We sell coding kits online to parents and schools. Broken shoulders are our commonest reason for returns, so we need a new small educational robot that stands on two legs and gestures with two arms. It needn't walk.

1. Volume is 30,000 a year. Aim for a packed cost of US$20.
2. Standing at rest it fits within 85 mm wide, 65 mm deep and 115 mm high, and weighs under 100 g.
3. Each arm moves on its own, at least 120 degrees forward and back from rest. An empty arm swings half a turn in half a second. These are gestures, so exact positions don't matter.
4. Each hand carries 20 g, at least 25 mm from the shoulder. The robot stays on its feet with both hands loaded, still or moving.
5. A child may force an arm round with 10 N at its end, powered or not. Nothing may break.
6. It plays for an hour on a charge, is charged through micro-USB and is programmed by radio.
7. A child of eight builds it and takes it apart with bare hands. The cell and gears stay out of reach without a tool.
8. It joins our building pieces: 8 mm grid, beams 7.8 mm thick, 4.8 mm round pins and cross axles. Our add-ons clip to 4.8 mm studs on that grid, and one four-pin port of 1.25 mm pitch stays free for them.
9. The powered body must also serve, without the limbs, as the base of a floor vehicle on our two 32 mm wheels. It then tells floor colours apart, left from right.
10. It survives parcel delivery, including a 1 m drop in its box.

---

**One body, standing or rolling**

The vehicle in item 9 settles the layout. Lying down, the body needs two driven wheels, a third point of support and sensors that look at the floor. Standing up, that underside faces the user, so the support becomes a nose and the sensor lamps become eyes. The wheel outputs become shoulders. Two motors then serve both builds. Driven legs would need more motors, which the cost aim and the brief don't call for, so the legs are a fixed stand.

The outputs lie 8.5 mm behind the face. A 10 mm steel ball stands 7.4 mm out of it, 33 mm further up the body. Together that is 15.9 mm, within 0.1 mm of the radius of a 32 mm wheel, so the vehicle runs level. The lamp domes stand 5 mm out and clear the floor by 2.4 mm.

The body is 39.8 mm wide, five grid steps less 0.2 mm, so beams on either side stay on the grid.

**Getting two drives into 40 mm**

The load is small: 20 g at 32 mm is 0.0063 N·m, plus the arm itself. Speed matters more, since half a turn in half a second means at least 360 degrees a second.

My first thought is two small catalogue gearmotors, end to end on the shoulder axis. Each is about 24 mm long, and each output must also take an axle 7.8 mm deep. That makes 2 × (24 + 7.8) = 64 mm before any walls. With the arms outside, it breaks the 85 mm limit.

So I stand two bare 12 × 10 × 12 mm motors upright and turn each drive through a crown gear. Three spur stages of 9 to 26 and one of 12 to 24 follow: 24/9 × (26/9)³ × 2 = 128.6. At 14,000 rpm running light, the arm turns at 109 rpm, or 650 degrees a second. One more 9-to-26 stage would leave 226 degrees a second, which is too slow.

The driver limits a motor to 0.5 A, where it gives 1.1 mN·m. With 60% efficiency the arm gets 1.1 × 128.6 × 0.6 = 85 mN·m, and about 28 mN·m continuously, four times the load. Moves are timed. The brief wants no exact positions, so I save the encoders.

The gears are moulded acetal, which runs on steel with little grease. Moulded plastic pins would save parts, but the last pinion rules them out. With 0.15 N·m on the arm, the output gear of 6 mm pitch radius pushes with 150/6/cos 20° = 27 N. Over the 13.8 mm between the pin's supports that bends a 1.5 mm pin with 80 N·mm, or 240 MPa. I buy hardened needle rollers, pressed into the inner case half and sliding in the outer one.

**A shoulder that gives way**

Ten newtons at the black arm's end, 57 mm out, make 0.57 N·m. I estimate that the first tooth yields near 0.18. The teeth would have to be over three times as strong, so the shoulder has to slip instead.

The output gear turns on its shaft. A spring presses twelve grooves in the gear onto ribs on the shaft's flange. The spring is 0.8 mm wire, 7.9 mm long free and 4.35 mm fitted, and gives about 20 N. The ribs have 30-degree flanks. At their outer ends they alone hold 20 N × 4.35 mm × tan(36° to 41°) = 0.063 to 0.076 N·m. Drag in the teeth and under the spring raises this to an estimated 0.09 to 0.15. That lies below the teeth's limit, but 0.09 is too near the motor's 0.085 for an estimate to settle. The slip torque must be measured and the spring set to it.

At 0.15 N·m the acetal cross axle sees about 150 × 1.8/15 = 18 MPa in torsion, roughly half its shear yield. Its inner corners are sharp in the model and see more, so they need a radius before release, and the cross holes' corners one to match.

**Limbs from few moulds**

At 30,000 a year every plastic piece that I design, films and foam tape apart, is injection moulded, and the cost aim pushes me to reuse moulds. One straight five-hole beam makes both feet and both lower arms. A bent nine-hole beam makes the long arm, and an L beam the leg. Beams and shells are ABS, which holds size well and is cheap. Pins and axles are acetal, which springs and slides.

Two cross blocks carry the body on one long axle through both legs. Their pins pass through the shell and latch in the gear cases, so the 1.8 mm shell wall doesn't carry the hips alone.

The feet rest on the floor to 16 mm either side of the leg line. I estimate the robot's own 90 g at 1 mm ahead of that line. With the loaded hands level in front, the weight lies at (90 × 1 + 40 × 40)/130 = 13 mm, 3 mm inside the toes. Two changes would help in front:

- Moving the feet one hole forward leaves about 1 mm at the heels when the hands point back.
- Seven-hole feet bring the depth to 65.0 mm, the whole allowance, and need another mould.

I keep the five-hole feet and let the firmware limit loaded arms.

**Two halves and a lead**

The grey half holds motors, lamps, receivers and the lower board. The orange half holds the main board and a 500 mAh cell. A black lid lies between them, backs up the gearboxes and locates both shells. Three screws close the base.

A connector through the lid would hide the link between the boards. I use a four-wire lead outside instead, because the main board needs add-on ports anyway. It has two, the lead takes one, and the other stays free. The price is a loop between the legs that can snag, so it needs a clip, which isn't in the model yet. No cable crosses a moving joint.

The cell is taped to the main board with 0.5 mm behind it for swelling. A slide switch on the back cuts the drives.

**Putting it together**

Each motor gets its pinion, and each output shaft its gear, spring and push-on ring. Pins, gears, motor and clutch are laid into the inner case half, and the outer half closes over two dowels and is screwed. Both gearboxes stand on the lower board by small pegs and are plugged in on the bench. The ball, its cup and the receiver sleeves go into the grey shell, and the board traps them. The cell and main board go into the orange shell, then the lid and long screws close the base. For service, the same three screws open it.

Limbs travel loose in the box and the child fits them, so no arm sticks out in the parcel.

**Check against the brief**

1. Cost: not costed; parts, moulds and packing must be priced before release. Shared moulds, timed moves, bare motors and a fixed stand serve it.
2. Size: met, 72.8 × 57 × 104.2 mm with the long arms up. Mass: about 90 g by sum, to be weighed.
3. Swing: met, 134 degrees back and 152 forward before the black beams meet heel or floor. Speed: met by calculation, 180/650 = 0.28 s plus the start.
4. Load: met for torque, at 32 mm. There is no brake, so whether an idle arm holds its load level is to be tested. Standing still: to be tested, since the estimate leaves only 3 mm on a level floor. Moving: missed at full speed, since a sudden start or stop tips the robot over. The firmware must ramp loaded arms and keep them under about 200 degrees a second. No sensor tells it which arm is loaded, so reading that from the motor current must be proven.
5. Arms forced round: to be tested. The clutch range depends on friction, and a sideways push isn't relieved by it. At 10 N that bends the arm axle to 10 × 57/7.5 = 76 MPa, above acetal's yield of about 65, so the axle needs a stronger material.
6. Play time: not shown. A new cell gives 1.85 Wh/1.6 W = 1.16 h, but one worn to 80% gives 0.93 h. The average draw must be measured and cut, or the cell enlarged. Micro-USB and radio: planned. The USB socket is drawn, but the charger and the radio module on the main board aren't yet. The firmware must also end a stall after a second and share current between the motors.
7. Hand assembly: to be tested. A pin should need about 18 N in and 23 N out, but the two hip pins go in together. Cell and gears behind screws: met.
8. Grid, 7.8 mm beams, 4.8 mm pins and studs, cross axles and free port: met. On their axles the arms stand 0.5 mm outside the grid, until they are pushed against the shell's rings.
9. Level on 32 mm wheels: met. Colour reading: to be tested.
10. Parcel drop: to be tested, once the box and its padding are designed.

design.py (build123d, millimetres) builds the pieces and their assembly, and ends with product, the parts list, where each made piece names the folder of its shop programs. Its other words: bodies: what moves as one, the first standing still; joins: how the copies of a body hold; joints: a tree, each at 0 in the pose drawn; holds_by: the pair that keeps a setting, or hand, or load; stops: copies that meet at the end of a range; couples: gears, screws, belts and cables; cables: drawn only; order: each copy with the way it comes from, and how far; show: about six seconds of the product at work; slack: loose by nature, but captive; yearly: how many are made in a year; spec: the ratings, loads, sizes and flows of such a product; drives: what moves each axis; tools: tool points with their payload. Part 1 of 2:

FILE: design.py
"""Coding kit, built as the upright alien: a two-motor base on building-beam legs, with a beam arm on each output."""
import functools
import math

from build123d import *


# ---- Building system: Technic-pattern beams, pins and cross axles
PITCH = 8
BEAM_W, BEAM_T, BEAM_DRAFT = 7.4, 7.8, 0.6
BEAM_GAP = PITCH - BEAM_T
HOLE, RECESS_D, RECESS_T = 4.85, 6.2, 0.8
CROSS, CROSS_RIB, CROSS_SLOT = 4.78, 1.8, 1.85  # a Technic axle, free in a pin hole; a cross hole clears its tips and flanks
GRIP, GRIP_W, GRIP_L, SOCKET_GRIP_L = 0.06, 0.8, 1, 2.2  # two pads in a cross hole pinch the axle's tips, for a push of 15 to 25 N; the system's moulds hold 0.02
LEAD_IN = 0.3
POCKET_W, POCKET_FROM, POCKET_TO, POCKET_DEPTH = 2.6, 0.6, 2.75, 2.6  # coring between the holes
BEND = 53  # between the limbs of the black beam
PIN_D, PIN_BORE, PIN_L = 4.8, 3.1, 15.8
PIN_COLLAR_D, PIN_COLLAR_L, PIN_COLLAR_FLAT = 5.9, 1.5, 2.5  # a flat, so far from the axis, takes the gate, clear of the beam's counterbore
PIN_LIP_D, PIN_LIP_L, PIN_LIP_W, PIN_RAMP = 5.45, 0.8, 2, 0.3  # ramped both ways: about 18 N in, 23 N out
PIN_SLOT_W, PIN_SLOT_L = 1.6, 6.7
SOCKET_DEPTH = BEAM_GAP / 2 + BEAM_T - RECESS_T  # from a pin's middle to the edge that its lips catch
ARM_AXLE_L, HIP_AXLE_L = 3 * PITCH - BEAM_GAP, 5 * PITCH - BEAM_GAP
STUD_D, STUD_BORE, STUD_H = 4.8, 2.8, 1.7

# ---- The figure
FOOT_X, LEG_X, BLOCK_X = 3 * PITCH, 2 * PITCH, PITCH
ANKLE_Z = BEAM_W / 2
HIP_Z = ANKLE_Z + 3 * PITCH
BLACK_X = 24.5  # on its axle, half a millimetre outside the grid
ORANGE_X = BLACK_X + PITCH
ARM_ANGLE = 90 - BEND  # of the short limb, with the long one upright
ARM_RANGE = [-134, 152]  # the outputs are endless and moves are timed; this is the swing until the black beams reach heels and floor

# ---- The base, in its own frame: x across, d back from the face, h up from the lower end
WIDTH, LENGTH, CORNER_R = 39.8, 60, 4.2
WALL, DRAFT, FINE_DRAFT = 1.8, 1, 0.6
SHUT_OFF = 4  # the lean of a window's edges, where the mould's halves shut on each other
GREY_D, LID_D, BACK_D = 21, 23.5, 33.4
FACE_R, BACK_R, BACK_WALL = 3, 1, 1.6
AXIS_D, AXIS_H = 8.5, 2 * PITCH  # the outputs, in front of the legs' beams and on their grid
BASE = Location((0, -PITCH - AXIS_D, HIP_Z + PITCH / 2))
TOP_HOLE_D = AXIS_D + PITCH
SIDE_HOLE_H = AXIS_H + 4 * PITCH
AXLE_HOLE, HUB_RING_D, HUB_RING_X = 5.3, 8, 2.5 * PITCH  # a beam against the ring lies on the grid
SHELL_HOLE, HIP_HOLE = 5.1, 5.6  # pins pass the shell and catch in the gear cases
EYE_X, NOSE_H, EYE_STEP = 12.6, 49, 4.7
LAMP_H, RECEIVER_H = NOSE_H + EYE_STEP, NOSE_H - EYE_STEP
LAMP_HOLE, LAMP_SEAT_D, RECEIVER_HOLE = 5.3, 3.6, 5.4
BALL, BALL_D, BALL_PLAY = 10, -2.4, 0.15
NOSE_DIA, NOSE_TIP_D, NOSE_R, NOSE_FOOT_R = 13.4, -4.6, 1.6, 0.8
BRIDGE_DIA, BRIDGE_D, BRIDGE_H = 9.4, -2.6, NOSE_H + 2.7  # the shallower lobe above the ball's boss
CUP_DIA, CUP_RIM_D, CUP_WALL = 10.7, -0.4, 1.2
TRAP_PLAY = 0.15  # of cup and sleeves between shell and board
SLEEVE_DIA, SLEEVE_BORE, SLEEVE_FLANGE, SLEEVE_STEP_D = 5.2, 3.3, 6.2, 4.2  # flange and step
NOTCH_W, NOTCH_H, NOTCH_D, NOTCH_R, NOTCH_FLARE = 14.2, 4, 3.6, 1.5, 0.6
WINDOW_W, WINDOW_D = 8, 5.7  # for the port; it narrows to 7.2
LABEL, LABEL_R, LABEL_T, LABEL_H = 18, 2, 0.2, 18
RIB, FLOOR = 1.1, 1.2
LIP_W, LIP_T, LIP_PLAY = 0.95, 1, 0.1
PAD_X, PAD_L, PAD_T, PAD_SLOPE = 10.5, 8, 1, 70  # raised corners of the back
STUDS = [(side * PITCH / 2, LENGTH / 2 + end * 2.5 * PITCH) for side in (-1, 1) for end in (-1, 1)]
LIGHT_HOLE, LIGHT_D, LIGHT_H, CHARGE_LIGHT_H = 1.6, 26.5, 45, 38  # for the radio's lamp and the charger's
GEAR_RELIEF = 0.3  # in the face, over each output gear
SOUND_HOLE, SOUND_D, SOUND_H, SOUND_PITCH = 2, 4.2, 30, 3.2  # for the buzzer

# ---- Thread-forming screws, 2 mm
PILOT, CLEAR, BOSS, WELL = 1.6, 2.3, 4, 4.3
POSTS = [(-16, 3.9), (16, 3.9), (0, 56.7)]  # close the base
POST_SEAT_D, POST_FLOOR_D, BOSS_FLOOR_D = 25.3, 3, 1
LOWER_SCREWS = [(side * 14.7, 37) for side in (-1, 1)]
MAIN_SCREWS = [(side * 14.9, 29) for side in (-1, 1)]
CASE_SCREWS = [(17, 5), (9, 54.8)]  # d, h

# ---- Gearing, 128.6 : 1
MODULE, PINION_Z, WHEEL_Z, CROWN_Z, SHIFT, WHEEL_SHIFT, CENTRES = 0.4, 9, 26, 24, 0.4, -0.1, 7.12
LAST_MODULE, LAST_Z, OUTPUT_Z, LAST_SHIFT, LAST_CENTRES = 0.5, 12, 24, 0.3, 9.15
PRESSURE, BACKLASH, DEDENDUM = math.radians(20), 0.07, 1.35
PINION_TIP = 2.3
GEAR_PIN, GEAR_PIN_L, GEAR_BORE = 1.5, 17.8, 1.6  # a needle roller, pressed flush into the inner case; the shell's wall traps it
GEAR_PIN_GRIP, GEAR_PIN_PLAY = 0.02, 0.05  # in the inner case and in the outer one
GEAR_PIN_SLOT = 0.1  # the upper pin's outer bore is drawn out toward the lower pin; the teeth push it to the far end, at the true centres
END_PLAY = 0.1
THRUST_DIA, THRUST_L = 2.8, 0.15  # each gear runs on a raised hub
GATE_R, CROWN_GATE_R, DIMPLE_DIA, DIMPLE_T = 3.4, 2.2, 1.4, 0.3  # its gate is sunk, outside that hub
GATE_ROOM_DIA, GATE_ROOM_T = 9, 0.25  # the last wheel runs on a hub of the case instead, whose wall is set back over its gate
TRAIN_D = 13.5  # both gear pins and the motor lie at this depth
LOW_PIN_H = AXIS_H + math.sqrt(LAST_CENTRES ** 2 - (TRAIN_D - AXIS_D) ** 2)
HIGH_PIN_H = LOW_PIN_H + CENTRES
MOTOR_W, MOTOR_T, MOTOR_L, MOTOR_BOSS, MOTOR_BOSS_L, SHAFT, SHAFT_L = 12, 10, 12, 4, 0.6, 1, 3.2
MOTOR_TAG_PITCH, MOTOR_TAG_L = 7, 1.4
MOTOR_X, MOTOR_H = 6.2, HIGH_PIN_H + 6.8
PINION_L, PINION_FLOOR, PINION_GRIP = 3.4, 1, 0.01  # it is pressed on until the shaft meets the floor of its bore
KNURL_DIA, KNURL_W, KNURL_L, KNURL_RIDGES = 1.08, 0.12, 1.8, 8  # on the motor's shaft; it bites into the pinion
CROWN_DIA, CROWN_T, CROWN_ROOT, CROWN_TIP = 11.2, 1, 2.45, 1.64  # root and tip from the motor's axis
CROWN_RADII, CROWN_HUB_L = (4.7, 5.1, 5.5), 2
NECK_DIA, SECOND_NECK_L = 4.7, 3  # plain between a wheel and the working length of its pinion
CROWN_X = MOTOR_X - CROWN_ROOT - CROWN_T
WHEEL_T, LAST_WHEEL_T, WHEEL_ROOM = 1.2, 2.5, 11.8
FIRST_X, SECOND_X, LAST_FROM_X, STACK_END_X = 5.1, 8.75, 10.2, 16.3
LAST_X = STACK_END_X - THRUST_L  # the last gear has its wheel outward

# ---- Output and its slip clutch
# The output gear turns on the shaft, and a spring presses its grooves onto the ribs of the shaft's flange.
# With 20 N on flanks of 30 degrees, in silicone grease (friction 0.1 to 0.2), it ratchets at 0.09 to 0.15 N m:
# above the motor's 0.085, and under the 0.18 at which the first tooth yields.
OUTPUT_FROM_X, OUTPUT_TO_X, OUTPUT_PLAY = 9.9, 13.5, 0.15  # the gear stays free on its hub, which the arm's axle spreads
FLANGE_DIA, FLANGE_X, RECESS_DIA, SPRING_SEAT_X = 8.7, 12.6, 8.9, 11.45
RATCHET_RIBS, RATCHET_TOP, RATCHET_H, RATCHET_FLANK = 12, 0.4, 0.35, 30
SPRING_WIRE, SPRING_DIA, SPRING_COILS, SPRING_FREE = 0.8, 8.6, 1.5, 7.9
RETAINER_BORE, RETAINER_DIA, RETAINER_T, RETAINER_H, RETAINER_BITE, RETAINER_X = 4, 10, 0.25, 0.9, 0.06, 7.1
SPRING_L = SPRING_SEAT_X - RETAINER_X
HUB_DIA, SHANK_DIA, OUTPUT_CORE = 6.6, 5.6, 1.8
JOURNAL_DIA, JOURNAL_FROM_X, JOURNAL_X, BEARING_PLAY = 2.6, 3.5, 5.5, 0.15  # the ring's seat runs on past its teeth, to the journal

# ---- Gear cases: they part through the pin sockets
SPLIT_X, CASE_IN_X, CASE_STEP_X, CASE_TAB_X, CASE_OUT_X, CASE_BAY_X = PITCH, 0.1, 4.3, 9.6, 12.25, 17.65
SOCKET_X = CASE_BAY_X - BEAM_T  # the output takes an axle as deep as a beam does
CASE_WALL = 1
COVE_R, NOOK_R, TIP_R = 0.5, 0.6, 0.3  # where a wall meets a floor, where it meets another wall, and on the tips of ribs
CASE_EDGE_R = COVE_R + CASE_WALL  # outside the long coves
CASE_NOSE_D, CASE_FOOT_D, CASE_FRONT_D, CASE_BACK_D = 3.8, 4.75, 6.45, 20.8
CASE_END = 2.2
BAY_FROM_H, BAY_TO_H, NOSE_TO_H, DEEP_FROM_H = 7.9, 34.8, 24.3, 21
TAB_D, TOP_TAB_D = 12.4, 13.1
MOTOR_PLAY, FRONT_SLOT, REAR_SLOT = 0.05, 6.2, 8.8
SOCKET_OD, SOCKET_RELIEF = 7.2, 5.8
DOWELS, DOWEL, DOWEL_L, DOWEL_PLAY = [(13.9, 6.6), (12, 55.8)], 1.5, 4, 0.18  # d, h; they enter the outer case before pins and hub do
DOWEL_SLOT_L, DOWEL_SLOT_W = 2, 1.56  # the upper dowel stands in a slot, and only keeps the halves from turning
PEG, PEG_HOLE, PEGS_H = 1.2, 1.8, (27, 48.6)  # stand each gearbox on the lower board
JOINT_RELIEF, JOINT_RELIEF_H = 2, 40.5  # a bevel that clears the solder joints of receiver and lamp
LEAD_NOTCH_D, LEAD_NOTCH_L = 10.6, 1.9  # open to the split, so that the motor's wires are laid in

# ---- Boards, cell and plugs
BOARD_T = 1
LOWER_D = 6.4  # the lower board's back
LOWER_W, LOWER_FROM_H, LOWER_TO_H, STEM_W = 34.8, 24.8, 57.4, 8.2
MAIN_D, MAIN_W, MAIN_FROM_H, MAIN_TO_H = LID_D + 0.05, 35.2, 1.15, 57.8
WAY = 1.25  # Molex PicoBlade pitch
PORT_L, PORT_T, PORT_PINS, PORT_RIM, PORT_LEAD = 5.5, 3.5, 4.45, 1.75, 0.5
PLUG_T, PLUG_IN, PLUG_OUT, PLUG_GRIP = 2.4, 3.2, 1, 0.03
UPRIGHT_H, UPRIGHT_T, UPRIGHT_OFF = 4.2, 3.2, 0.45
GREY_PORT_H = NOTCH_H + PORT_PINS
ORANGE_PORT_X, ORANGE_PORT_H = 8.7, 1.5 + PORT_PINS
MOTOR_SOCKETS = [(side * 16, 41.4) for side in (-1, 1)]  # their joints lie clear of the receivers' sleeves
CELL_SOCKET, CELL_WAY = (14.7, 50), 1.2  # Molex Pico-EZmate
FLAT_W, FLAT_BACK, FLAT_FRONT, FLAT_T, FLAT_FLOOR, FLAT_PLUG_W, FLAT_PLUG_L = 5.4, 2, 2.5, 1.55, 0.3, 4.2, 3.9
USB_W, USB_T, USB_MOUTH, USB_BACK, USB_H = 7.5, 2.6, 3.4, 1.6, 3.9  # micro-USB B, its mouth 0.5 within the shell
USB_WINDOW_W, PORT_PLAY = 11, 0.6  # at the rim, from which the window's edges lean in
SWITCH_L, SWITCH_W, SWITCH_T, KNOB, KNOB_L, SWITCH_THROW = 8.6, 4.4, 4.7, 2, 6, 2
SWITCH_WAY, SWITCH_LUGS, SWITCH_PIN_HOLE, SWITCH_LUG_HOLE, KNOB_PLAY = 2, 8.2, 0.8, 1.5, 0.3
SWITCH_AT = (9.4, 55.2)  # its knob stands 1.8 out of the back, 9 inside the plane of the nearer arm
BOARD_RESTS = [(-13.5, 49.5), (13.5, 49.5), (0, 11)]  # on the lid, in front of the main board
LAMP_WAY, RECEIVER_WAY, LEAD, LEAD_HOLE, LAMP_LEAD_HOLE = 1.27, 2.54, 0.5, 0.9, 0.75
CELL_W, CELL_L, CELL_T, CELL_TAB_L, CELL_TAB_T, CELL_H = 25, 37, 5, 3, 3, 9
TAPE_W, TAPE_L, TAPE_T, TAPE_R, TAPE_PITCH = 22, 4, 1.6, 1, 32  # two strips carry the cell over the main board's parts
GUARD_W, GUARD_L, GUARD_T = 22, 36, 0.15  # film between the pouch and those parts
POCKET_RIB_L, POCKET_RIB_D, POCKET_PLAY = 9, 26.9, 0.4
CELL_BACK_D = MAIN_D + BOARD_T + TAPE_T + GUARD_T + CELL_T  # 0.5 from the shell, for the pouch to swell
CELL_MID_H = CELL_H + CELL_L / 2
SIDES = (-1, 1)


# ================================================================ Outlines and features
def at_d(d):
    """The plane at depth d, drawn in x and h; its normal points to the face."""
    return Plane.XZ.offset(-d)


def at_x(x):
    """The plane at x, drawn in d and h."""
    return Plane.YZ.offset(x)


def rect(u0, u1, v0, v1, r=0):
    with BuildSketch(mode=Mode.PRIVATE) as s:
        with Locations(((u0 + u1) / 2, (v0 + v1) / 2)):
            Rectangle(abs(u1 - u0), abs(v1 - v0))
        if r:
            fillet(s.vertices(), r)
    return s.sketch


def discs(centres, d):
    with BuildSketch(mode=Mode.PRIVATE) as s:
        with Locations(*centres):
            Circle(d / 2)
    return s.sketch


def shape(corners, r=0):
    with BuildSketch(mode=Mode.PRIVATE) as s:
        Polygon(*corners, align=None)
        if r:
            fillet(s.vertices(), r)
    return s.sketch


def cross(across, rib):
    with BuildSketch(mode=Mode.PRIVATE) as s:
        Rectangle(2 * across, rib)
        Rectangle(rib, 2 * across)
        Circle(across / 2, mode=Mode.INTERSECT)
    return s.sketch


def rim(inset=0):
    """The outline of the base, seen from the face."""
    return rect(inset - WIDTH / 2, WIDTH / 2 - inset, inset, LENGTH - inset, CORNER_R - inset)


def pad(outline, plane, length, taper=0, mode=Mode.ADD):
    """Extrudes an outline from a plane, narrowing by taper; a negative length goes against the plane's normal."""
    way = plane.z_dir * math.copysign(1, length)
    extrude([face if face.normal_at().dot(way) > 0 else -face for face in (plane * outline).faces()], amount=abs(length), taper=taper, mode=mode)


def cut(outline, plane, length, taper=0):
    pad(outline, plane, length, taper, Mode.SUBTRACT)


def lead_ins(centres, d, plane, way, mode=Mode.SUBTRACT):
    """Chamfers the mouths of holes that go from a plane along its normal (way 1) or against it (-1)."""
    pad(discs(centres, d + 2 * LEAD_IN), plane, math.copysign(1.5 * LEAD_IN, way), 45, mode)


def pilots(centres, plane, depth):
    """Cuts pilot holes for thread-forming screws, each with a lead-in."""
    cut(discs(centres, PILOT), plane, depth, FINE_DRAFT)
    lead_ins(centres, PILOT, plane, depth)


def turned(profile):
    """A half section (r, z), ready to revolve about Z."""
    return Plane.XZ * shape(profile)


def row(count, pitch):
    return [(k - (count - 1) / 2) * pitch for k in range(count)]


# ================================================================ Building pieces
def widening(depth):
    """How much wider a beam's hole is at that distance from its narrowest place."""
    return 2 * depth * math.tan(math.radians(BEAM_DRAFT))


def pin_bores(centres):
    """Cuts the upper halves of counterbored pin holes; each is narrowest at the beam's middle."""
    land = BEAM_T / 2 - RECESS_T
    cut(discs(centres, RECESS_D), Plane.XY.offset(BEAM_T / 2), -RECESS_T, BEAM_DRAFT)
    cut(discs(centres, HOLE + widening(land)), Plane.XY.offset(land), -land, BEAM_DRAFT)


def grip_pads():
    """Two pads at opposite tips of a cross hole."""
    with BuildSketch(mode=Mode.PRIVATE) as s:
        Rectangle(GRIP_W, HOLE + LEAD_IN)
        Circle((CROSS - GRIP) / 2, mode=Mode.SUBTRACT)
    return s.sketch


def cross_bore(middle):
    """Cuts half a cross hole, from that plane to the beam's face above it; it is narrowest at the plane, and has its pads there."""
    mouth, more = middle.offset(BEAM_T / 2), widening(BEAM_T / 2)
    cut(cross(HOLE + more, CROSS_SLOT + more), mouth, -BEAM_T / 2, BEAM_DRAFT)
    cut(discs([(0, 0)], HOLE + 2 * LEAD_IN), mouth, -2 * LEAD_IN, 45)
    pad(grip_pads(), middle, GRIP_L / 2)


def beam(corners, crosses=()):
    """A beam through the given hole centres; those numbered in crosses take a cross axle."""
    limbs = [(Vector(a), Vector(b)) for a, b in zip(corners, corners[1:])]
    holes, webs = [limbs[0][0]], []
    for a, b in limbs:
        step = (b - a).normalized() * PITCH
        for k in range(round((b - a).length / PITCH)):
            holes.append(a + step * (k + 1))
            webs.append(Location(a + step * (k + 0.5), math.degrees(math.atan2(step.Y, step.X))))
    coring = shape([(0, POCKET_FROM), (POCKET_W / 2, POCKET_TO), (-POCKET_W / 2, POCKET_TO)], 0.4)
    top = Plane.XY.offset(BEAM_T / 2)
    with BuildPart() as part:
        with BuildSketch():
            for a, b in limbs:
                with Locations((a + b) / 2):
                    SlotCenterToCenter((b - a).length, BEAM_W, rotation=math.degrees(math.atan2((b - a).Y, (b - a).X)))
        extrude(amount=BEAM_T / 2, taper=BEAM_DRAFT)
        pin_bores([at for k, at in enumerate(holes) if k not in crosses])
        for k in crosses:
            cross_bore(Plane(Location(holes[k], webs[k - 1].orientation.Z)))
        with BuildSketch(mode=Mode.PRIVATE) as pockets:
            with Locations(*webs), PolarLocations(0, 2):
                add(coring)
        cut(pockets.sketch, top, -POCKET_DEPTH, DRAFT)
        mirror(about=Plane.XY)
    return part.part


def make_bent_beam():
    """Nine holes, bent at the third from one end, which is the seventh from the other; the origin is on the output."""
    tip = Vector(PITCH, 0) + Vector(6 * PITCH, 0).rotate(Axis.Z, BEND)
    return beam([(-PITCH, 0), (PITCH, 0), tip], crosses=(1, 8))


def make_straight_beam():
    return beam([(-2 * PITCH, 0), (2 * PITCH, 0)])


def make_leg_beam():
    return beam([(-PITCH, 0), (0, 0), (0, 3 * PITCH)], crosses=(4,))


def make_cross_block():
    """A cross hole along X at the origin and a pin hole along Z, one pitch in front of it."""
    with BuildPart() as part:
        with BuildSketch():
            with Locations((0, -PITCH)):
                Circle(BEAM_T / 2)
            add(rect(-BEAM_T / 2, BEAM_T / 2, -PITCH, BEAM_T))
        extrude(amount=BEAM_T / 2, taper=BEAM_DRAFT)
        pin_bores([(0, -PITCH)])
        mirror(about=Plane.XY)
        with BuildSketch(Plane.YZ):
            Circle(BEAM_T / 2)
            add(rect(-2 * PITCH, 0, -BEAM_T / 2, BEAM_T / 2))
        extrude(amount=BEAM_T, mode=Mode.INTERSECT)
        cross_bore(Plane.YZ)
        mirror(about=Plane.YZ)
    return part.part


def make_connector_pin():
    end, lip = PIN_L / 2, PIN_L / 2 - PIN_LIP_L
    with BuildPart() as part:
        revolve(turned([(0, lip), (PIN_D / 2, lip), (PIN_LIP_D / 2, lip + PIN_RAMP), (PIN_D / 2 - 0.1, end), (0, end)]), Axis.Z)
        Box(PIN_L, PIN_LIP_W, 2 * PIN_L, mode=Mode.INTERSECT)
        revolve(turned([(0, 0), (PIN_COLLAR_D / 2, 0), (PIN_COLLAR_D / 2, PIN_COLLAR_L / 2), (PIN_D / 2, PIN_COLLAR_L / 2),
                        (PIN_D / 2, end - LEAD_IN), (PIN_D / 2 - 0.2, end), (0, end)]), Axis.Z)
        cut(rect(-PIN_D, PIN_D, PIN_COLLAR_FLAT, PIN_D), Plane.XY, PIN_COLLAR_L)
        cut(discs([(0, 0)], PIN_BORE), Plane.XY.offset(end), -end, BEAM_DRAFT)
        with BuildSketch(Plane.XZ):
            with Locations((0, end)):
                SlotOverall(2 * PIN_SLOT_L, PIN_SLOT_W, rotation=90)
        extrude(amount=PIN_D, both=True, mode=Mode.SUBTRACT)
        mirror(about=Plane.XY)
    return part.part


def axle(length):
    with BuildPart() as part:
        Cylinder(CROSS / 2, length)
        chamfer(part.edges().filter_by(GeomType.CIRCLE), 2 * LEAD_IN)
        extrude(cross(2 * CROSS, CROSS_RIB), amount=length, both=True, mode=Mode.INTERSECT)
    return part.part


def make_arm_axle():
    return axle(ARM_AXLE_L)


def make_hip_axle():
    return axle(HIP_AXLE_L)


# ================================================================ Shells
@functools.cache
def tub(rim_d, floor_d, edge_r, inset=0, floor_inset=None):
    """The drafted body of a shell from its rim to its floor, or what lies inset within it."""
    way = math.copysign(1, rim_d - floor_d)
    depth = abs(rim_d - floor_d) - (inset if floor_inset is None else floor_inset)
    with BuildPart(mode=Mode.PRIVATE) as part:
        pad(rim(inset), at_d(rim_d), way * depth, DRAFT)
        fillet(part.faces().sort_by(Axis.Y)[0 if way > 0 else -1].edges(), max(edge_r - inset, 0.5))
    return part.part


def on_face(x, h):
    """Z points back into the base from this place on the face."""
    return Plane(origin=(x, 0, h), x_dir=(1, 0, 0), z_dir=(0, 1, 0)).location


def caster_room():
    """Room for the ball and its cup, about Z, with the face at z = 0."""
    r = BALL / 2 + BALL_PLAY
    with BuildPart(mode=Mode.PRIVATE) as part:
        with Locations((0, 0, BALL_D)):
            Sphere(r)
        seat = CUP_DIA / 2 + LIP_PLAY / 2
        revolve(turned([(0, BALL_D - 0.2), (r - 0.01, BALL_D - 0.2), (r + 0.03, CUP_RIM_D), (seat, CUP_RIM_D), (seat + 0.1, LOWER_D), (0, LOWER_D)]), Axis.Z)
    return part.part


def nose():
    """The boss round the ball, about Z, with the face at z = 0."""
    r = NOSE_DIA / 2
    with BuildPart(mode=Mode.PRIVATE) as part:
        with BuildSketch(Plane.XZ) as section:
            Polygon((0, NOSE_TIP_D), (r - 0.2, NOSE_TIP_D), (r, 0), (r + 1, 0), (r + 1, 1), (0, 1), align=None)
            fillet(section.vertices().sort_by_distance((r, NOSE_TIP_D))[0], NOSE_R)
            fillet(section.vertices().sort_by_distance((r, 0))[0], NOSE_FOOT_R)
        revolve(axis=Axis.Z)
    return part.part


def nose_bridge():
    """The lobe above the boss, about Z, with the face at z = 0."""
    with BuildPart(mode=Mode.PRIVATE) as part:
        pad(discs([(0, 0)], BRIDGE_DIA), Plane.XY.offset(1), BRIDGE_D - 1, 3 * DRAFT)
        fillet(part.faces().sort_by(Axis.Z)[0].edges(), NOSE_R)
    return part.part


def notch_outline():
    """The notch in the lower edge of the face; its sides flare and blend into that edge."""
    top, foot, run_out = NOTCH_W / 2, NOTCH_W / 2 + NOTCH_FLARE, 0.15
    half = [(top, NOTCH_H), (foot, run_out), (foot + 2 * NOTCH_R, run_out), (foot + 2 * NOTCH_R, -NOTCH_H)]
    with BuildSketch(mode=Mode.PRIVATE) as s:
        Polygon(*[(-x, h) for x, h in half], *half[::-1], align=None)
        fillet([v for v in s.vertices() if abs(v.X) < foot + 1], NOTCH_R)
    return s.sketch


def face_openings():
    """What the face side of the mould forms: the notch, the port's window and the four eye holes."""
    with BuildPart(mode=Mode.PRIVATE) as part:
        pad(notch_outline(), at_d(-0.5), -0.5 - NOTCH_D, DRAFT)
        pad(rect(-WINDOW_W / 2, WINDOW_W / 2, -NOTCH_H / 2, NOTCH_H - 0.2), at_d(0), -WINDOW_D, SHUT_OFF)
        for side in SIDES:
            pad(discs([(side * EYE_X, LAMP_H)], LAMP_HOLE), at_d(-1), -1 - WALL)
            pad(discs([(side * EYE_X, RECEIVER_H)], RECEIVER_HOLE), at_d(-1), -1 - WALL)
            pad(discs([(side * EYE_X, RECEIVER_H)], RECEIVER_HOLE + 4 * LEAD_IN), at_d(-LEAD_IN), -2 * LEAD_IN, 45)
    return part.part


def port_room():
    """Room for the port behind the notch; it widens toward the back."""
    with BuildPart(mode=Mode.PRIVATE) as part:
        pad(rect(-WINDOW_W / 2 - 0.3, WINDOW_W / 2 + 0.3, WALL - 0.3, 2 * NOTCH_H), at_d(WINDOW_D), WINDOW_D - WALL, SHUT_OFF)
    return part.part


def pin_holes():
    """The pin holes of the grey shell: a plane on each mouth that looks outward, and the bore."""
    return [(Plane(origin=at, z_dir=out), bore) for side in SIDES for at, out, bore in (
        ((side * PITCH, TOP_HOLE_D, LENGTH), (0, 0, 1), SHELL_HOLE),
        ((side * PITCH, AXIS_D, BEAM_GAP / 2), (0, 0, -1), HIP_HOLE),
        ((side * WIDTH / 2, TOP_HOLE_D, SIDE_HOLE_H), (side, 0, 0), SHELL_HOLE))]


def sound_holes():
    return [Plane(origin=(-WIDTH / 2, SOUND_D, SOUND_H + k), z_dir=(-1, 0, 0)) for k in row(3, SOUND_PITCH)]


def hub_rings():
    return [Plane(origin=(side * HUB_RING_X, AXIS_D, AXIS_H), z_dir=(side, 0, 0)) for side in SIDES]


def make_grey_shell():
    with BuildPart() as inside:
        for x, h in POSTS:
            pad(rect(x - math.copysign(BOSS / 2, x), math.copysign(WIDTH, x), -BOSS, h + BOSS / 2, 1.9) if x else rect(-BOSS / 2 - 0.3, BOSS / 2 + 0.3, h - BOSS / 2 - 0.25, LENGTH + BOSS, 1.9),
                at_d(1), 1 - GREY_D, FINE_DRAFT)
        pad(discs(LOWER_SCREWS, BOSS + 0.4), at_d(1), 1 - LOWER_D + BOARD_T, DRAFT)
        pad(rect(-(NOTCH_W + NOTCH_FLARE) / 2 - RIB, (NOTCH_W + NOTCH_FLARE) / 2 + RIB, -NOTCH_H, NOTCH_H + RIB, NOTCH_R + RIB), at_d(1), 1 - NOTCH_D - RIB, DRAFT)
        add(port_room(), mode=Mode.SUBTRACT)
        pad(rect(-STEM_W / 2 + 1, STEM_W / 2 - 1, AXIS_H - RIB / 2, AXIS_H + RIB / 2), at_d(1), 1 - LOWER_D + BOARD_T, FINE_DRAFT)  # carries the board's stem
        for side in SIDES:  # seats of the gear cases
            pad(rect(side * (CASE_STEP_X + 0.3), side * (CASE_STEP_X + 0.3 + RIB), BAY_FROM_H + 1, NOSE_TO_H - 1), at_d(1), 1 - CASE_NOSE_D, FINE_DRAFT)
        add(tub(GREY_D, 0, FACE_R, WALL / 3), mode=Mode.INTERSECT)
    with BuildPart() as part:
        add(tub(GREY_D, 0, FACE_R))
        add(on_face(0, NOSE_H) * nose())
        add(on_face(0, BRIDGE_H) * nose_bridge())
        for ring in hub_rings():
            pad(discs([(0, 0)], HUB_RING_D), ring, -WALL)
        add(tub(GREY_D, 0, FACE_R, WALL), mode=Mode.SUBTRACT)
        cut(rim(LIP_W), at_d(GREY_D), LIP_T)
        add(inside.part)
        for side in SIDES:
            cut(rect(side * (OUTPUT_FROM_X - 1.5), side * (OUTPUT_TO_X + 1), AXIS_H - PITCH / 2, AXIS_H + PITCH / 2, 1), at_d(WALL), GEAR_RELIEF, 45)
        add(on_face(0, NOSE_H) * caster_room(), mode=Mode.SUBTRACT)
        add(face_openings(), mode=Mode.SUBTRACT)
        for mouth, bore in pin_holes():
            with Locations(mouth):
                CounterBoreHole(bore / 2, RECESS_D / 2, RECESS_T, WALL + 0.6)
        for ring in hub_rings():
            with Locations(ring):
                CounterSinkHole(AXLE_HOLE / 2, AXLE_HOLE / 2 + LEAD_IN, 2 * WALL, 90)
        pilots(POSTS, at_d(GREY_D), GREY_D - POST_FLOOR_D)
        pilots(LOWER_SCREWS, at_d(LOWER_D - BOARD_T), LOWER_D - BOARD_T - BOSS_FLOOR_D)
        for mouth in sound_holes():
            cut(discs([(0, 0)], SOUND_HOLE), mouth, -WALL - 0.6)
    return part.part


def port_w(ways):
    return ways * WAY + PORT_RIM


def rim_notches():
    """Openings that begin at the orange shell's rim: one window for both ports and USB."""
    ports = [(rect(side * ORANGE_PORT_X - port_w(4) / 2 - PORT_PLAY, side * ORANGE_PORT_X + port_w(4) / 2 + PORT_PLAY, -1, WALL + 0.8), PORT_T) for side in SIDES]
    usb = rect(-USB_WINDOW_W / 2, USB_WINDOW_W / 2, -1, WALL + 0.8), USB_T
    with BuildPart(mode=Mode.PRIVATE) as part:
        for outline, high in (*ports, usb):
            pad(outline, at_d(LID_D), LID_D - MAIN_D - BOARD_T - high - 0.2, SHUT_OFF)
    return part.part


def make_black_lid():
    with BuildPart() as part:
        pad(rim(), at_d(GREY_D), GREY_D - LID_D, FINE_DRAFT)
        with BuildSketch(mode=Mode.PRIVATE) as well:
            add(rim(2 * LIP_W + 2 * LIP_PLAY))
            add(discs(POSTS, WELL + 2 * RIB), mode=Mode.SUBTRACT)
            add(discs(BOARD_RESTS, 2 * RIB), mode=Mode.SUBTRACT)
        cut(well.sketch, at_d(LID_D), LID_D - GREY_D - FLOOR, DRAFT)
        with BuildSketch(mode=Mode.PRIVATE) as lip:
            add(rim(LIP_W + LIP_PLAY))
            add(rim(2 * LIP_W + LIP_PLAY), mode=Mode.SUBTRACT)
            add(discs(POSTS, 2.5 * BOSS), mode=Mode.SUBTRACT)
        pad(lip.sketch, at_d(GREY_D), LIP_T - LIP_PLAY)
        with BuildSketch(mode=Mode.PRIVATE) as back_lip:
            add(lip.sketch)
            add(rect(-WIDTH, WIDTH, 0, CELL_H + 1), mode=Mode.SUBTRACT)
        pad(back_lip.sketch, at_d(LID_D), LIP_PLAY - LIP_T)
        cut(discs(POSTS, CLEAR), at_d(LID_D), LID_D - GREY_D)
        cut(discs(MAIN_SCREWS, WELL), at_d(LID_D), LID_D - GREY_D)
    return part.part


def screw_wells():
    with BuildPart(mode=Mode.PRIVATE) as part:
        pad(discs(POSTS, WELL), at_d(BACK_D + 2 * PAD_T), BACK_D + 2 * PAD_T - POST_SEAT_D, FINE_DRAFT)
        pad(discs(POSTS, CLEAR), at_d(POST_SEAT_D), POST_SEAT_D - LID_D)
    return part.part


def light_holes():
    return [Plane(origin=(-WIDTH / 2, LIGHT_D, h), z_dir=(-1, 0, 0)) for h in (LIGHT_H, CHARGE_LIGHT_H)]


def knob_slot(more=0):
    (x, h), half = SWITCH_AT, KNOB / 2 + KNOB_PLAY + more
    return rect(x - half - SWITCH_THROW / 2, x + half + SWITCH_THROW / 2, h - half, h + half, KNOB_PLAY + more)


def make_orange_shell():
    inner_d, board_d = BACK_D - BACK_WALL / 2, MAIN_D + BOARD_T
    with BuildPart() as hollow:  # the back, between its four raised corners
        run = PAD_T * math.tan(math.radians(PAD_SLOPE))
        pad(shape([(-PAD_X, BACK_D), (PAD_X, BACK_D), (PAD_X + 2 * run, BACK_D + 2 * PAD_T), (-PAD_X - 2 * run, BACK_D + 2 * PAD_T)]), Plane.XY.offset(-1), LENGTH + 2)
        pad(shape([(BACK_D, PAD_L), (BACK_D + 2 * PAD_T, PAD_L - 2), (BACK_D + 2 * PAD_T, LENGTH - PAD_L + 2), (BACK_D, LENGTH - PAD_L)]), at_x(-WIDTH), 2 * WIDTH)
    with BuildPart() as inside:
        post = WELL + 2 * RIB
        for x, h in POSTS:
            pad(rect(x - math.copysign(post / 2, x), math.copysign(WIDTH, x), -post, h + post / 2, 3) if x else rect(-post / 2, post / 2, h - post / 2, LENGTH + post, 3),
                at_d(inner_d), inner_d - LID_D, FINE_DRAFT)
        for x, h in MAIN_SCREWS:
            pad(discs([(x, h)], BOSS), at_d(inner_d), inner_d - board_d, FINE_DRAFT)
            pad(rect(x, math.copysign(WIDTH, x), h - RIB / 2, h + RIB / 2), at_d(inner_d), inner_d - board_d - 1, FINE_DRAFT)
        for side in SIDES:  # the cell's pocket
            for h in (CELL_H, CELL_H + CELL_L - POCKET_RIB_L - 1):
                pad(rect(side * (CELL_W / 2 + POCKET_PLAY), side * (CELL_W / 2 + POCKET_PLAY + FLOOR), h, h + POCKET_RIB_L), at_d(inner_d), inner_d - POCKET_RIB_D, FINE_DRAFT)
        pad(rect(-PITCH, PITCH, CELL_H - POCKET_PLAY - FLOOR, CELL_H - POCKET_PLAY), at_d(inner_d), inner_d - POCKET_RIB_D, FINE_DRAFT)
        add(tub(LID_D, BACK_D, BACK_R, WALL / 3), mode=Mode.INTERSECT)
    with BuildPart() as part:
        add(tub(LID_D, BACK_D + PAD_T, BACK_R - 0.1))
        add(hollow.part, mode=Mode.SUBTRACT)
        pad(discs(STUDS, STUD_D), at_d(BACK_D), -STUD_H)
        cut(discs(STUDS, STUD_BORE), at_d(BACK_D), -STUD_H)
        add(tub(LID_D, BACK_D, BACK_R, WALL, BACK_WALL), mode=Mode.SUBTRACT)
        cut(rim(LIP_W), at_d(LID_D), -LIP_T)
        add(inside.part)
        add(rim_notches(), mode=Mode.SUBTRACT)
        add(screw_wells(), mode=Mode.SUBTRACT)
        pilots(MAIN_SCREWS, at_d(board_d), board_d - BACK_D + BACK_WALL)
        for mouth in light_holes():
            cut(discs([(0, 0)], LIGHT_HOLE), mouth, -WALL - 0.4)
        cut(knob_slot(), at_d(BACK_D - BACK_WALL), -BACK_WALL - PAD_T)
        cut(knob_slot(LEAD_IN), at_d(BACK_D - BACK_WALL), -1.5 * LEAD_IN, 45)
    return part.part


def make_ball_cup():
    """About Z, with the face at z = 0; its foot stands on the lower board."""
    foot, r = LOWER_D - BOARD_T, BALL / 2 + BALL_PLAY
    with BuildPart() as part:
        pad(discs([(0, 0)], CUP_DIA), Plane.XY.offset(foot), CUP_RIM_D + TRAP_PLAY - foot, FINE_DRAFT)
        cut(discs([(0, 0)], CUP_DIA - 2 * CUP_WALL), Plane.XY.offset(foot), BALL_D + r + CUP_WALL - foot, DRAFT)
        with Locations((0, 0, BALL_D)):
            Sphere(r, mode=Mode.SUBTRACT)
    return part.part


def make_receiver_sleeve():
    """Shades a receiver from the lamp above it; about Z, with the face at z = 0."""
    foot = LOWER_D - BOARD_T
    with BuildPart() as part:
        revolve(turned([(SLEEVE_BORE / 2 + LEAD_IN, 0.1), (SLEEVE_DIA / 2, 0.1), (SLEEVE_DIA / 2, WALL + TRAP_PLAY), (SLEEVE_FLANGE / 2, WALL + TRAP_PLAY), (SLEEVE_FLANGE / 2 - 0.05, foot),
                        (SLEEVE_BORE / 2 + 0.4, foot), (SLEEVE_BORE / 2 + 0.4, SLEEVE_STEP_D), (SLEEVE_BORE / 2, SLEEVE_STEP_D), (SLEEVE_BORE / 2, 0.1 + 2 * LEAD_IN)]), Axis.Z)
    return part.part


def film(wide, long, thick, corner=LABEL_R):
    with BuildPart() as part:
        with BuildSketch():
            RectangleRounded(wide, long, corner)
        extrude(amount=thick)
    return part.part


def make_label():
    return film(LABEL, LABEL, LABEL_T)


# ================================================================ Gears
def half_tooth(module, teeth, shift, r):
    """Half the angle that an involute tooth spans at radius r."""
    base = module * teeth / 2 * math.cos(PRESSURE)
    involute = lambda a: math.tan(a) - a
    thick = module * (math.pi / 2 + 2 * shift * math.tan(PRESSURE)) - BACKLASH / 2
    return thick / (module * teeth) + involute(PRESSURE) - involute(math.acos(min(base / r, 1)))


def gear(module, teeth, shift, tip=None):
    """The outline of a spur gear with fully rounded roots, one tooth on +X."""
    pitch = module * teeth / 2
    tip, root = tip or pitch + module * (1 + shift), pitch - module * (DEDENDUM - shift)
    start = max(pitch * math.cos(PRESSURE), root)
    radii = [start + (tip - start) * f for f in (0, 0.15, 0.4, 0.7, 1)]
    polar = lambda r, a: (r * math.cos(a), r * math.sin(a))
    step, edges = 2 * math.pi / teeth, []
    foot = half_tooth(module, teeth, shift, start)
    round_from = min(start, root / (1 - step / 2 + foot))
    for k in range(teeth):
        up, down = ([polar(r, k * step + way * half_tooth(module, teeth, shift, r)) for r in radii] for way in (-1, 1))
        edges += [Edge.make_spline(up), Edge.make_three_point_arc(up[-1], polar(tip, k * step), down[-1]), Edge.make_spline(down[::-1])]
        low = round_from if start - round_from > 0.05 else start
        edges.append(Edge.make_three_point_arc(polar(low, k * step + foot), polar(root, (k + 0.5) * step), polar(low, (k + 1) * step - foot)))
        if low < start:
            edges += [Edge.make_line(polar(low, k * step - foot), up[0]), Edge.make_line(down[0], polar(low, k * step + foot))]
    return Face(Wire(edges))


def small_pinion():
    return gear(MODULE, PINION_Z, SHIFT, PINION_TIP)


def crown_section(r):
    """A crown tooth at radius r: the rack tooth that the motor pinion rolls on there."""
    rolling = r * PINION_Z / CROWN_Z
    slope = math.tan(math.acos(MODULE * PINION_Z / 2 * math.cos(PRESSURE) / rolling))
    half = math.pi * r / CROWN_Z - rolling * half_tooth(MODULE, PINION_Z, SHIFT, rolling) - BACKLASH / 4
    sunk = 0.05  # into the disc
    foot, top = half + slope * (CROWN_ROOT + sunk - rolling), half + slope * (CROWN_TIP - rolling)
    low, high = CROWN_T - sunk, CROWN_T + CROWN_ROOT - CROWN_TIP
    return (Plane.YZ.offset(r) * shape([(-foot, low), (foot, low), (top, high), (-top, high)])).face()


def dimple(r):
    """Sinks the gate into the face at z = 0, so that its vestige touches nothing."""
    cut(discs([(r, 0)], DIMPLE_DIA), Plane.XY, DIMPLE_T, 30)


def hub_and_bore(gate_r, length, hub_l=THRUST_L):
    """Under the face at z = 0 a thrust hub, the gate beside it, and the bore with a lead-in at each end."""
    if hub_l:
        pad(discs([(0, 0)], THRUST_DIA), Plane.XY, -hub_l)
    dimple(gate_r)
    Hole(GEAR_BORE / 2)
    lead_ins([(0, 0)], GEAR_BORE, Plane.XY.offset(-hub_l), 1)
    lead_ins([(0, 0)], GEAR_BORE, Plane.XY.offset(length), -1)


def make_motor_pinion():
    """Its closed end at z = 0."""
    mouth = Plane.XY.offset(PINION_L)
    with BuildPart() as part:
        pad(small_pinion(), Plane.XY, PINION_L)
        cut(discs([(0, 0)], SHAFT - PINION_GRIP), mouth, PINION_FLOOR - PINION_L)
        lead_ins([(0, 0)], SHAFT - PINION_GRIP, mouth, -1)
        dimple(0)
    return part.part


def make_crown_gear():
    length = SECOND_X - THRUST_L - END_PLAY - CROWN_X
    with BuildPart(mode=Mode.PRIVATE) as tooth:
        loft([crown_section(r) for r in CROWN_RADII], ruled=True)
    with BuildPart() as part:
        pad(discs([(0, 0)], CROWN_DIA), Plane.XY, CROWN_T)
        with PolarLocations(0, CROWN_Z):
            add(tooth.part)
        pad(discs([(0, 0)], NECK_DIA), Plane.XY, CROWN_HUB_L)
        pad(small_pinion(), Plane.XY.offset(CROWN_HUB_L), length - CROWN_HUB_L)
        hub_and_bore(CROWN_GATE_R, length)
    return part.part


def compound(wheel_t, pinion, length, neck_l=0, hub_l=THRUST_L):
    with BuildPart() as part:
        pad(gear(MODULE, WHEEL_Z, WHEEL_SHIFT), Plane.XY, wheel_t)
        if neck_l:
            pad(discs([(0, 0)], NECK_DIA), Plane.XY.offset(wheel_t), neck_l)
        pad(pinion, Plane.XY.offset(wheel_t + neck_l), length - wheel_t - neck_l)
        hub_and_bore(GATE_R, length, hub_l)
    return part.part


def make_compound_gear():
    return compound(WHEEL_T, small_pinion(), LAST_FROM_X - END_PLAY - FIRST_X)


def make_second_gear():
    return compound(WHEEL_T, small_pinion(), STACK_END_X - SECOND_X, SECOND_NECK_L)


def make_last_gear():
    return compound(LAST_WHEEL_T, gear(LAST_MODULE, LAST_Z, LAST_SHIFT), LAST_X - LAST_FROM_X, hub_l=0)


def ratchet(outer):
    """The ribs of the clutch, from the hub out to that radius."""
    top, foot = RATCHET_TOP / 2, RATCHET_TOP / 2 + RATCHET_H / math.tan(math.radians(RATCHET_FLANK))
    section = shape([(-foot, FLANGE_X), (-top, FLANGE_X - RATCHET_H), (top, FLANGE_X - RATCHET_H), (foot, FLANGE_X)])
    with BuildPart(mode=Mode.PRIVATE) as rib:
        pad(section, at_x(SHANK_DIA / 2), outer)
        Cylinder(outer, 3 * FLANGE_X, mode=Mode.INTERSECT)
    with BuildPart(mode=Mode.PRIVATE) as part:
        with PolarLocations(0, RATCHET_RIBS):
            add(rib.part)
    return part.part


def make_output_gear():
    """About Z, with z the distance from the middle of the base. One recess seats the spring, the other takes the shaft's flange."""
    inner, outer = Plane.XY.offset(OUTPUT_FROM_X), Plane.XY.offset(OUTPUT_TO_X)
    with BuildPart() as part:
        pad(gear(LAST_MODULE, OUTPUT_Z, 0), inner, OUTPUT_TO_X - OUTPUT_FROM_X)
        Hole((HUB_DIA + OUTPUT_PLAY) / 2)
        cut(discs([(0, 0)], RECESS_DIA), inner, SPRING_SEAT_X - OUTPUT_FROM_X)
        cut(discs([(0, 0)], RECESS_DIA), outer, FLANGE_X - OUTPUT_TO_X)
        add(ratchet(RECESS_DIA / 2), mode=Mode.SUBTRACT)
    return part.part


def make_output_shaft():
    """About Z, like the output gear; its cross socket takes the arm's axle."""
    journal, seat, shank, hub = JOURNAL_DIA / 2, RETAINER_BORE / 2, SHANK_DIA / 2, HUB_DIA / 2
    mouth, floor, shoulder = Plane.XY.offset(CASE_BAY_X), Plane.XY.offset(SOCKET_X), SOCKET_X - FLOOR
    with BuildPart() as part:
        revolve(turned([(0, JOURNAL_FROM_X), (journal - LEAD_IN, JOURNAL_FROM_X), (journal, JOURNAL_FROM_X + LEAD_IN), (journal, JOURNAL_X), (seat, JOURNAL_X), (seat, RETAINER_X),
                        (shank, RETAINER_X), (shank, shoulder), (hub, shoulder + hub - shank), (hub, FLANGE_X), (FLANGE_DIA / 2, FLANGE_X), (FLANGE_DIA / 2, OUTPUT_TO_X),
                        (hub, OUTPUT_TO_X), (hub, CASE_BAY_X - LEAD_IN), (hub - LEAD_IN, CASE_BAY_X), (0, CASE_BAY_X)]), Axis.Z)
        add(ratchet(FLANGE_DIA / 2))
        cut(cross(HOLE + widening(BEAM_T), CROSS_SLOT + widening(BEAM_T)), mouth, -BEAM_T, BEAM_DRAFT)
        cut(discs([(0, 0)], HOLE + LEAD_IN), mouth, -2 * LEAD_IN, 45)
        pad(grip_pads(), floor, SOCKET_GRIP_L)
        cut(discs([(0, 0)], OUTPUT_CORE), floor, RETAINER_X - SOCKET_X, DRAFT)
    return part.part


def make_clutch_spring():
    with BuildPart() as part:
        pad(discs([(0, 0)], SPRING_DIA), Plane.XY, SPRING_L)
        Hole(SPRING_DIA / 2 - SPRING_WIRE)
    return part.part


# ================================================================ Gear cases (the right one; the left one is its mirror image)
ROOM_FRONT_D, ROOM_BACK_D = TRAIN_D - MOTOR_W / 2 - MOTOR_PLAY, TRAIN_D + MOTOR_W / 2 + MOTOR_PLAY
ROOM_FROM_H, ROOM_TO_H = SOCKET_DEPTH, LENGTH - SOCKET_DEPTH
MOTOR_END_H = MOTOR_H + MOTOR_L
BAY_X = STACK_END_X + END_PLAY
GEAR_PINS = [(TRAIN_D, LOW_PIN_H), (TRAIN_D, HIGH_PIN_H)]


def pocket(outline, x, floor_x, taper=FINE_DRAFT):
    """A drafted pocket from the plane at x to its floor, which it meets in a cove."""
    with BuildPart(mode=Mode.PRIVATE) as part:
        pad(outline, at_x(x), floor_x - x, taper)
        fillet(part.faces().sort_by(Axis.X)[-1 if floor_x > x else 0].edges(), COVE_R)
    return part.part


def rounded(corners):
    """An outline through corners (d, h, radius)."""
    with BuildSketch(mode=Mode.PRIVATE) as s:
        Polygon(*[(d, h) for d, h, r in corners], align=None)
        for d, h, r in corners:
            if r:
                fillet(s.vertices().sort_by_distance((d, h))[0], r)
    return s.sketch


def case_outline():
    return shape([(CASE_FOOT_D, CASE_END), (CASE_BACK_D, CASE_END), (CASE_BACK_D, LENGTH - CASE_END), (CASE_FRONT_D, LENGTH - CASE_END),
                  (CASE_FRONT_D, NOSE_TO_H), (CASE_NOSE_D, NOSE_TO_H), (CASE_NOSE_D, BAY_FROM_H), (CASE_FOOT_D, BAY_FROM_H)], 0.4)


def gear_room(from_h, front_d=ROOM_FRONT_D):
    """The corners of the room round the output gear, from its front wall to its back wall."""
    nose_d, top = CASE_NOSE_D + CASE_WALL, NOSE_TO_H - CASE_WALL
    return [(front_d, top, NOOK_R), (nose_d, top, NOOK_R), (nose_d, from_h, NOOK_R), (ROOM_BACK_D, from_h, NOOK_R)]

def motor_room(to_h, rear_stops):
    """The corners of the room round the motor, from its back wall to its front wall: a rib ahead of each side of the motor's face,
    and a stop behind each side of its end cap, which needs a square corner."""
    face_h, end_h = MOTOR_H - 2 * MOTOR_PLAY - widening(SPLIT_X) / 2, MOTOR_END_H + MOTOR_PLAY + widening(SPLIT_X) / 2
    wall, rib, stop = ROOM_BACK_D, TRAIN_D + FRONT_SLOT / 2, TRAIN_D + REAR_SLOT / 2
    back = [(wall, face_h - CASE_WALL, NOOK_R), (rib, face_h - CASE_WALL, TIP_R), (rib, face_h, TIP_R), (wall, face_h, NOOK_R)]
    back += [(wall, end_h, 0), (stop, end_h, TIP_R), (stop, to_h, NOOK_R)] if rear_stops else [(wall, to_h, NOOK_R)]
    return back + [(2 * TRAIN_D - d, h, r) for d, h, r in back[::-1]]


def lip_rooms():
    """Behind each pin socket, where the pin's lips spring out and catch on a square edge."""
    with BuildSketch(mode=Mode.PRIVATE) as s:
        add(rect(AXIS_D - PIN_LIP_D / 2 - MOTOR_PLAY, TAB_D - CASE_WALL, ROOM_FROM_H, BAY_FROM_H + 2 * CASE_WALL))
        add(rect(TAB_D + CASE_WALL, ROOM_BACK_D, ROOM_TO_H - 2 * CASE_WALL, ROOM_TO_H))
    return s.sketch


def end_sockets():
    """The two pin sockets, half in each half of the case; a gentle lead-in lets both hip pins be pushed in at once."""
    with BuildPart(mode=Mode.PRIVATE) as part:
        for d, h, way in ((AXIS_D, 0, 1), (TOP_HOLE_D, LENGTH, -1)):
            pad(discs([(SPLIT_X, d)], HOLE), Plane.XY.offset(h), way * (SOCKET_DEPTH + 0.2))
            pad(discs([(SPLIT_X, d)], HOLE + 3 * LEAD_IN), Plane.XY.offset(h + way * (CASE_END - LEAD_IN)), way * 4 * LEAD_IN, 25)
    return part.part


def output_window():
    """The front wall is open where the clutch and the output gear look out."""
    return rect(CASE_NOSE_D - 2 * NOOK_R - 0.1, AXIS_D, BAY_FROM_H + CASE_WALL + 0.5, NOSE_TO_H - CASE_WALL - 0.2, 2 * NOOK_R)


def step():
    """Where the inner case stands back from the middle, below the first gear."""
    with BuildSketch(mode=Mode.PRIVATE) as s:
        add(rect(0, GREY_D + 2, 0, DEEP_FROM_H))
        add(discs(GEAR_PINS[:1], ROOM_BACK_D - ROOM_FRONT_D + 2 * CASE_WALL), mode=Mode.SUBTRACT)
        fillet(s.vertices(), NOOK_R)
    return s.sketch


def bevel(wall=0):
    """Takes the front corner off the outer case beside the motor; with wall, off its room."""
    x, d = CASE_OUT_X - JOINT_RELIEF - 1 - wall * math.sqrt(2), CASE_FRONT_D - 1
    cut(shape([(x, d), (CASE_OUT_X + 1, d), (CASE_OUT_X + 1, d + CASE_OUT_X + 1 - x)]), Plane.XY.offset(JOINT_RELIEF_H - wall), LENGTH)


@functools.cache
def inner_case_room():
    shelf_x = CASE_STEP_X + CASE_WALL - 0.05
    with BuildSketch(mode=Mode.PRIVATE) as deep:  # for the motor and the first two gears
        add(rounded([(ROOM_FRONT_D, LOW_PIN_H, 0), (ROOM_BACK_D, LOW_PIN_H, 0), *motor_room(ROOM_TO_H - FLOOR - 0.2, True)]))
        add(discs(GEAR_PINS[:1], ROOM_BACK_D - ROOM_FRONT_D))
    with BuildPart(mode=Mode.PRIVATE) as part:
        add(pocket(deep.sketch, SPLIT_X, MOTOR_X - MOTOR_T / 2 - MOTOR_PLAY))
        add(pocket(rounded(gear_room(BAY_FROM_H + CASE_WALL) + motor_room(ROOM_TO_H - CASE_WALL, True)), SPLIT_X, shelf_x))
        pad(lip_rooms(), at_x(SPLIT_X), shelf_x - SPLIT_X, FINE_DRAFT)
        add(pocket(output_window(), SPLIT_X, RETAINER_X - RETAINER_H, SHUT_OFF))
        add(end_sockets())
        lead_ins(CASE_SCREWS, PILOT, at_x(SPLIT_X), -1, Mode.ADD)
    return part.part


@functools.cache
def make_right_inner_case():
    floor_x, seat = CASE_IN_X + CASE_WALL / 2, GEAR_PIN - GEAR_PIN_GRIP
    crown_x, first_x, journal_x = CROWN_X - THRUST_L - END_PLAY, FIRST_X - THRUST_L - END_PLAY, JOURNAL_X - END_PLAY  # thrust faces
    output = [(AXIS_D, AXIS_H)]
    with BuildPart() as part:
        pad(case_outline(), at_x(SPLIT_X), CASE_IN_X - SPLIT_X, FINE_DRAFT)
        for outline in (step(), rect(0, GREY_D + 2, ROOM_TO_H - 0.2, LENGTH)):
            add(pocket(outline, 0, CASE_STEP_X), mode=Mode.SUBTRACT)
        pad(discs(output, JOURNAL_DIA + 2 * FLOOR), at_x(CASE_STEP_X), JOURNAL_FROM_X + LEAD_IN - CASE_STEP_X, FINE_DRAFT)  # the inner end of the journal's bearing
        cut(rect(0, CASE_FRONT_D + 0.15, 0, NOSE_TO_H + 1), at_x(0), CASE_STEP_X, FINE_DRAFT)  # beside the board's stem
        fillet(part.faces().sort_by(Axis.X)[0].edges().sort_by(SortBy.LENGTH)[-2:], CASE_EDGE_R)
        pad(discs(CASE_SCREWS, BOSS), at_x(CASE_STEP_X), -1.3)
        add(inner_case_room(), mode=Mode.SUBTRACT)
        pad(discs(GEAR_PINS[1:], BOSS), at_x(floor_x), crown_x - floor_x)
        pad(rect(TRAIN_D - BOSS / 2, TRAIN_D + BOSS / 2, LOW_PIN_H - BOSS / 2 - 0.2, LOW_PIN_H + BOSS / 2, 0.4), at_x(floor_x), crown_x - END_PLAY - floor_x)
        pad(rect(TRAIN_D - BOSS / 2 + 0.15, TRAIN_D + BOSS / 2 - 0.15, LOW_PIN_H - BOSS / 2, LOW_PIN_H + GEAR_PIN / 4), at_x(floor_x), first_x - floor_x, FINE_DRAFT)  # cradles the lower pin
        pad(discs(output, JOURNAL_DIA + 2 * FLOOR), at_x(CASE_STEP_X + 0.5), journal_x - CASE_STEP_X - 0.5)
        cut(discs(output, JOURNAL_DIA + BEARING_PLAY), at_x(0), SPLIT_X)
        lead_ins(output, JOURNAL_DIA + BEARING_PLAY, at_x(journal_x), -1)
        cut(discs(GEAR_PINS, seat), at_x(0), SPLIT_X)
        for centre, x in zip(GEAR_PINS, (first_x, crown_x)):
            lead_ins([centre], seat, at_x(x), -1)
        cut(discs(CASE_SCREWS, PILOT), at_x(0), SPLIT_X)
        pad(discs(DOWELS, DOWEL), at_x(SPLIT_X), DOWEL_L - LEAD_IN, FINE_DRAFT)
        pad(discs(DOWELS, DOWEL - widening(DOWEL_L - LEAD_IN)), at_x(SPLIT_X + DOWEL_L - LEAD_IN), LEAD_IN, 45)
    return part.part


def dowel_holes(more=0):
    """A round hole for the lower dowel and a slot, in line with it, for the upper one."""
    with BuildSketch(mode=Mode.PRIVATE) as s:
        add(discs(DOWELS[:1], DOWEL + DOWEL_PLAY + 2 * more))
        with Locations(DOWELS[1]):
            SlotOverall(DOWEL_SLOT_L + 2 * more, DOWEL_SLOT_W + 2 * more, rotation=90)
    return s.sketch


def gear_pin_bores(more=0):
    """In the outer case: a round bore for the lower pin and a short slot for the upper one."""
    wide = GEAR_PIN + GEAR_PIN_PLAY + 2 * more
    with BuildSketch(mode=Mode.PRIVATE) as slot:
        with Locations((TRAIN_D, HIGH_PIN_H - GEAR_PIN_SLOT / 2)):
            SlotCenterToCenter(GEAR_PIN_SLOT, wide, rotation=90)
    return discs(GEAR_PINS[:1], wide), slot.sketch


@functools.cache
def outer_case_room():
    floor_x, hub_l = CASE_OUT_X - CASE_WALL, GATE_ROOM_T + THRUST_L
    from_h, bay_end, bay_front = BAY_FROM_H + CASE_WALL + 0.25, BAY_TO_H - FLOOR, ROOM_FRONT_D + 0.1
    with BuildPart(mode=Mode.PRIVATE) as part:
        add(pocket(rounded(gear_room(from_h, bay_front) + [(ROOM_BACK_D, bay_end, NOOK_R), (bay_front, bay_end, NOOK_R)]), SPLIT_X, BAY_X))
        # The wires' notch and the side socket take the place of the rear stops
        add(pocket(rounded(gear_room(from_h) + motor_room(ROOM_TO_H - CASE_WALL, False)), SPLIT_X, floor_x))
        pad(lip_rooms(), at_x(SPLIT_X), floor_x - SPLIT_X, FINE_DRAFT)
        bevel(CASE_WALL)
        add(pocket(output_window(), SPLIT_X, BAY_X, SHUT_OFF))
        pad(discs([(TOP_HOLE_D, SIDE_HOLE_H)], SOCKET_RELIEF), at_x(SPLIT_X), WIDTH / 2 - BEAM_T + RECESS_T - SPLIT_X, FINE_DRAFT)
        add(end_sockets())
        pad(discs(GEAR_PINS[:1], GATE_ROOM_DIA), at_x(BAY_X), GATE_ROOM_T, 45)
        cut(discs(GEAR_PINS[:1], THRUST_DIA + 2 * hub_l), at_x(BAY_X + GATE_ROOM_T), -hub_l, 45)  # the last wheel's hub
        for mouth, x in zip(gear_pin_bores(LEAD_IN), (BAY_X - THRUST_L, BAY_X)):
            pad(mouth, at_x(x), 1.5 * LEAD_IN, 45)
        pad(dowel_holes(LEAD_IN), at_x(SPLIT_X), 1.5 * LEAD_IN, 45)
    return part.part
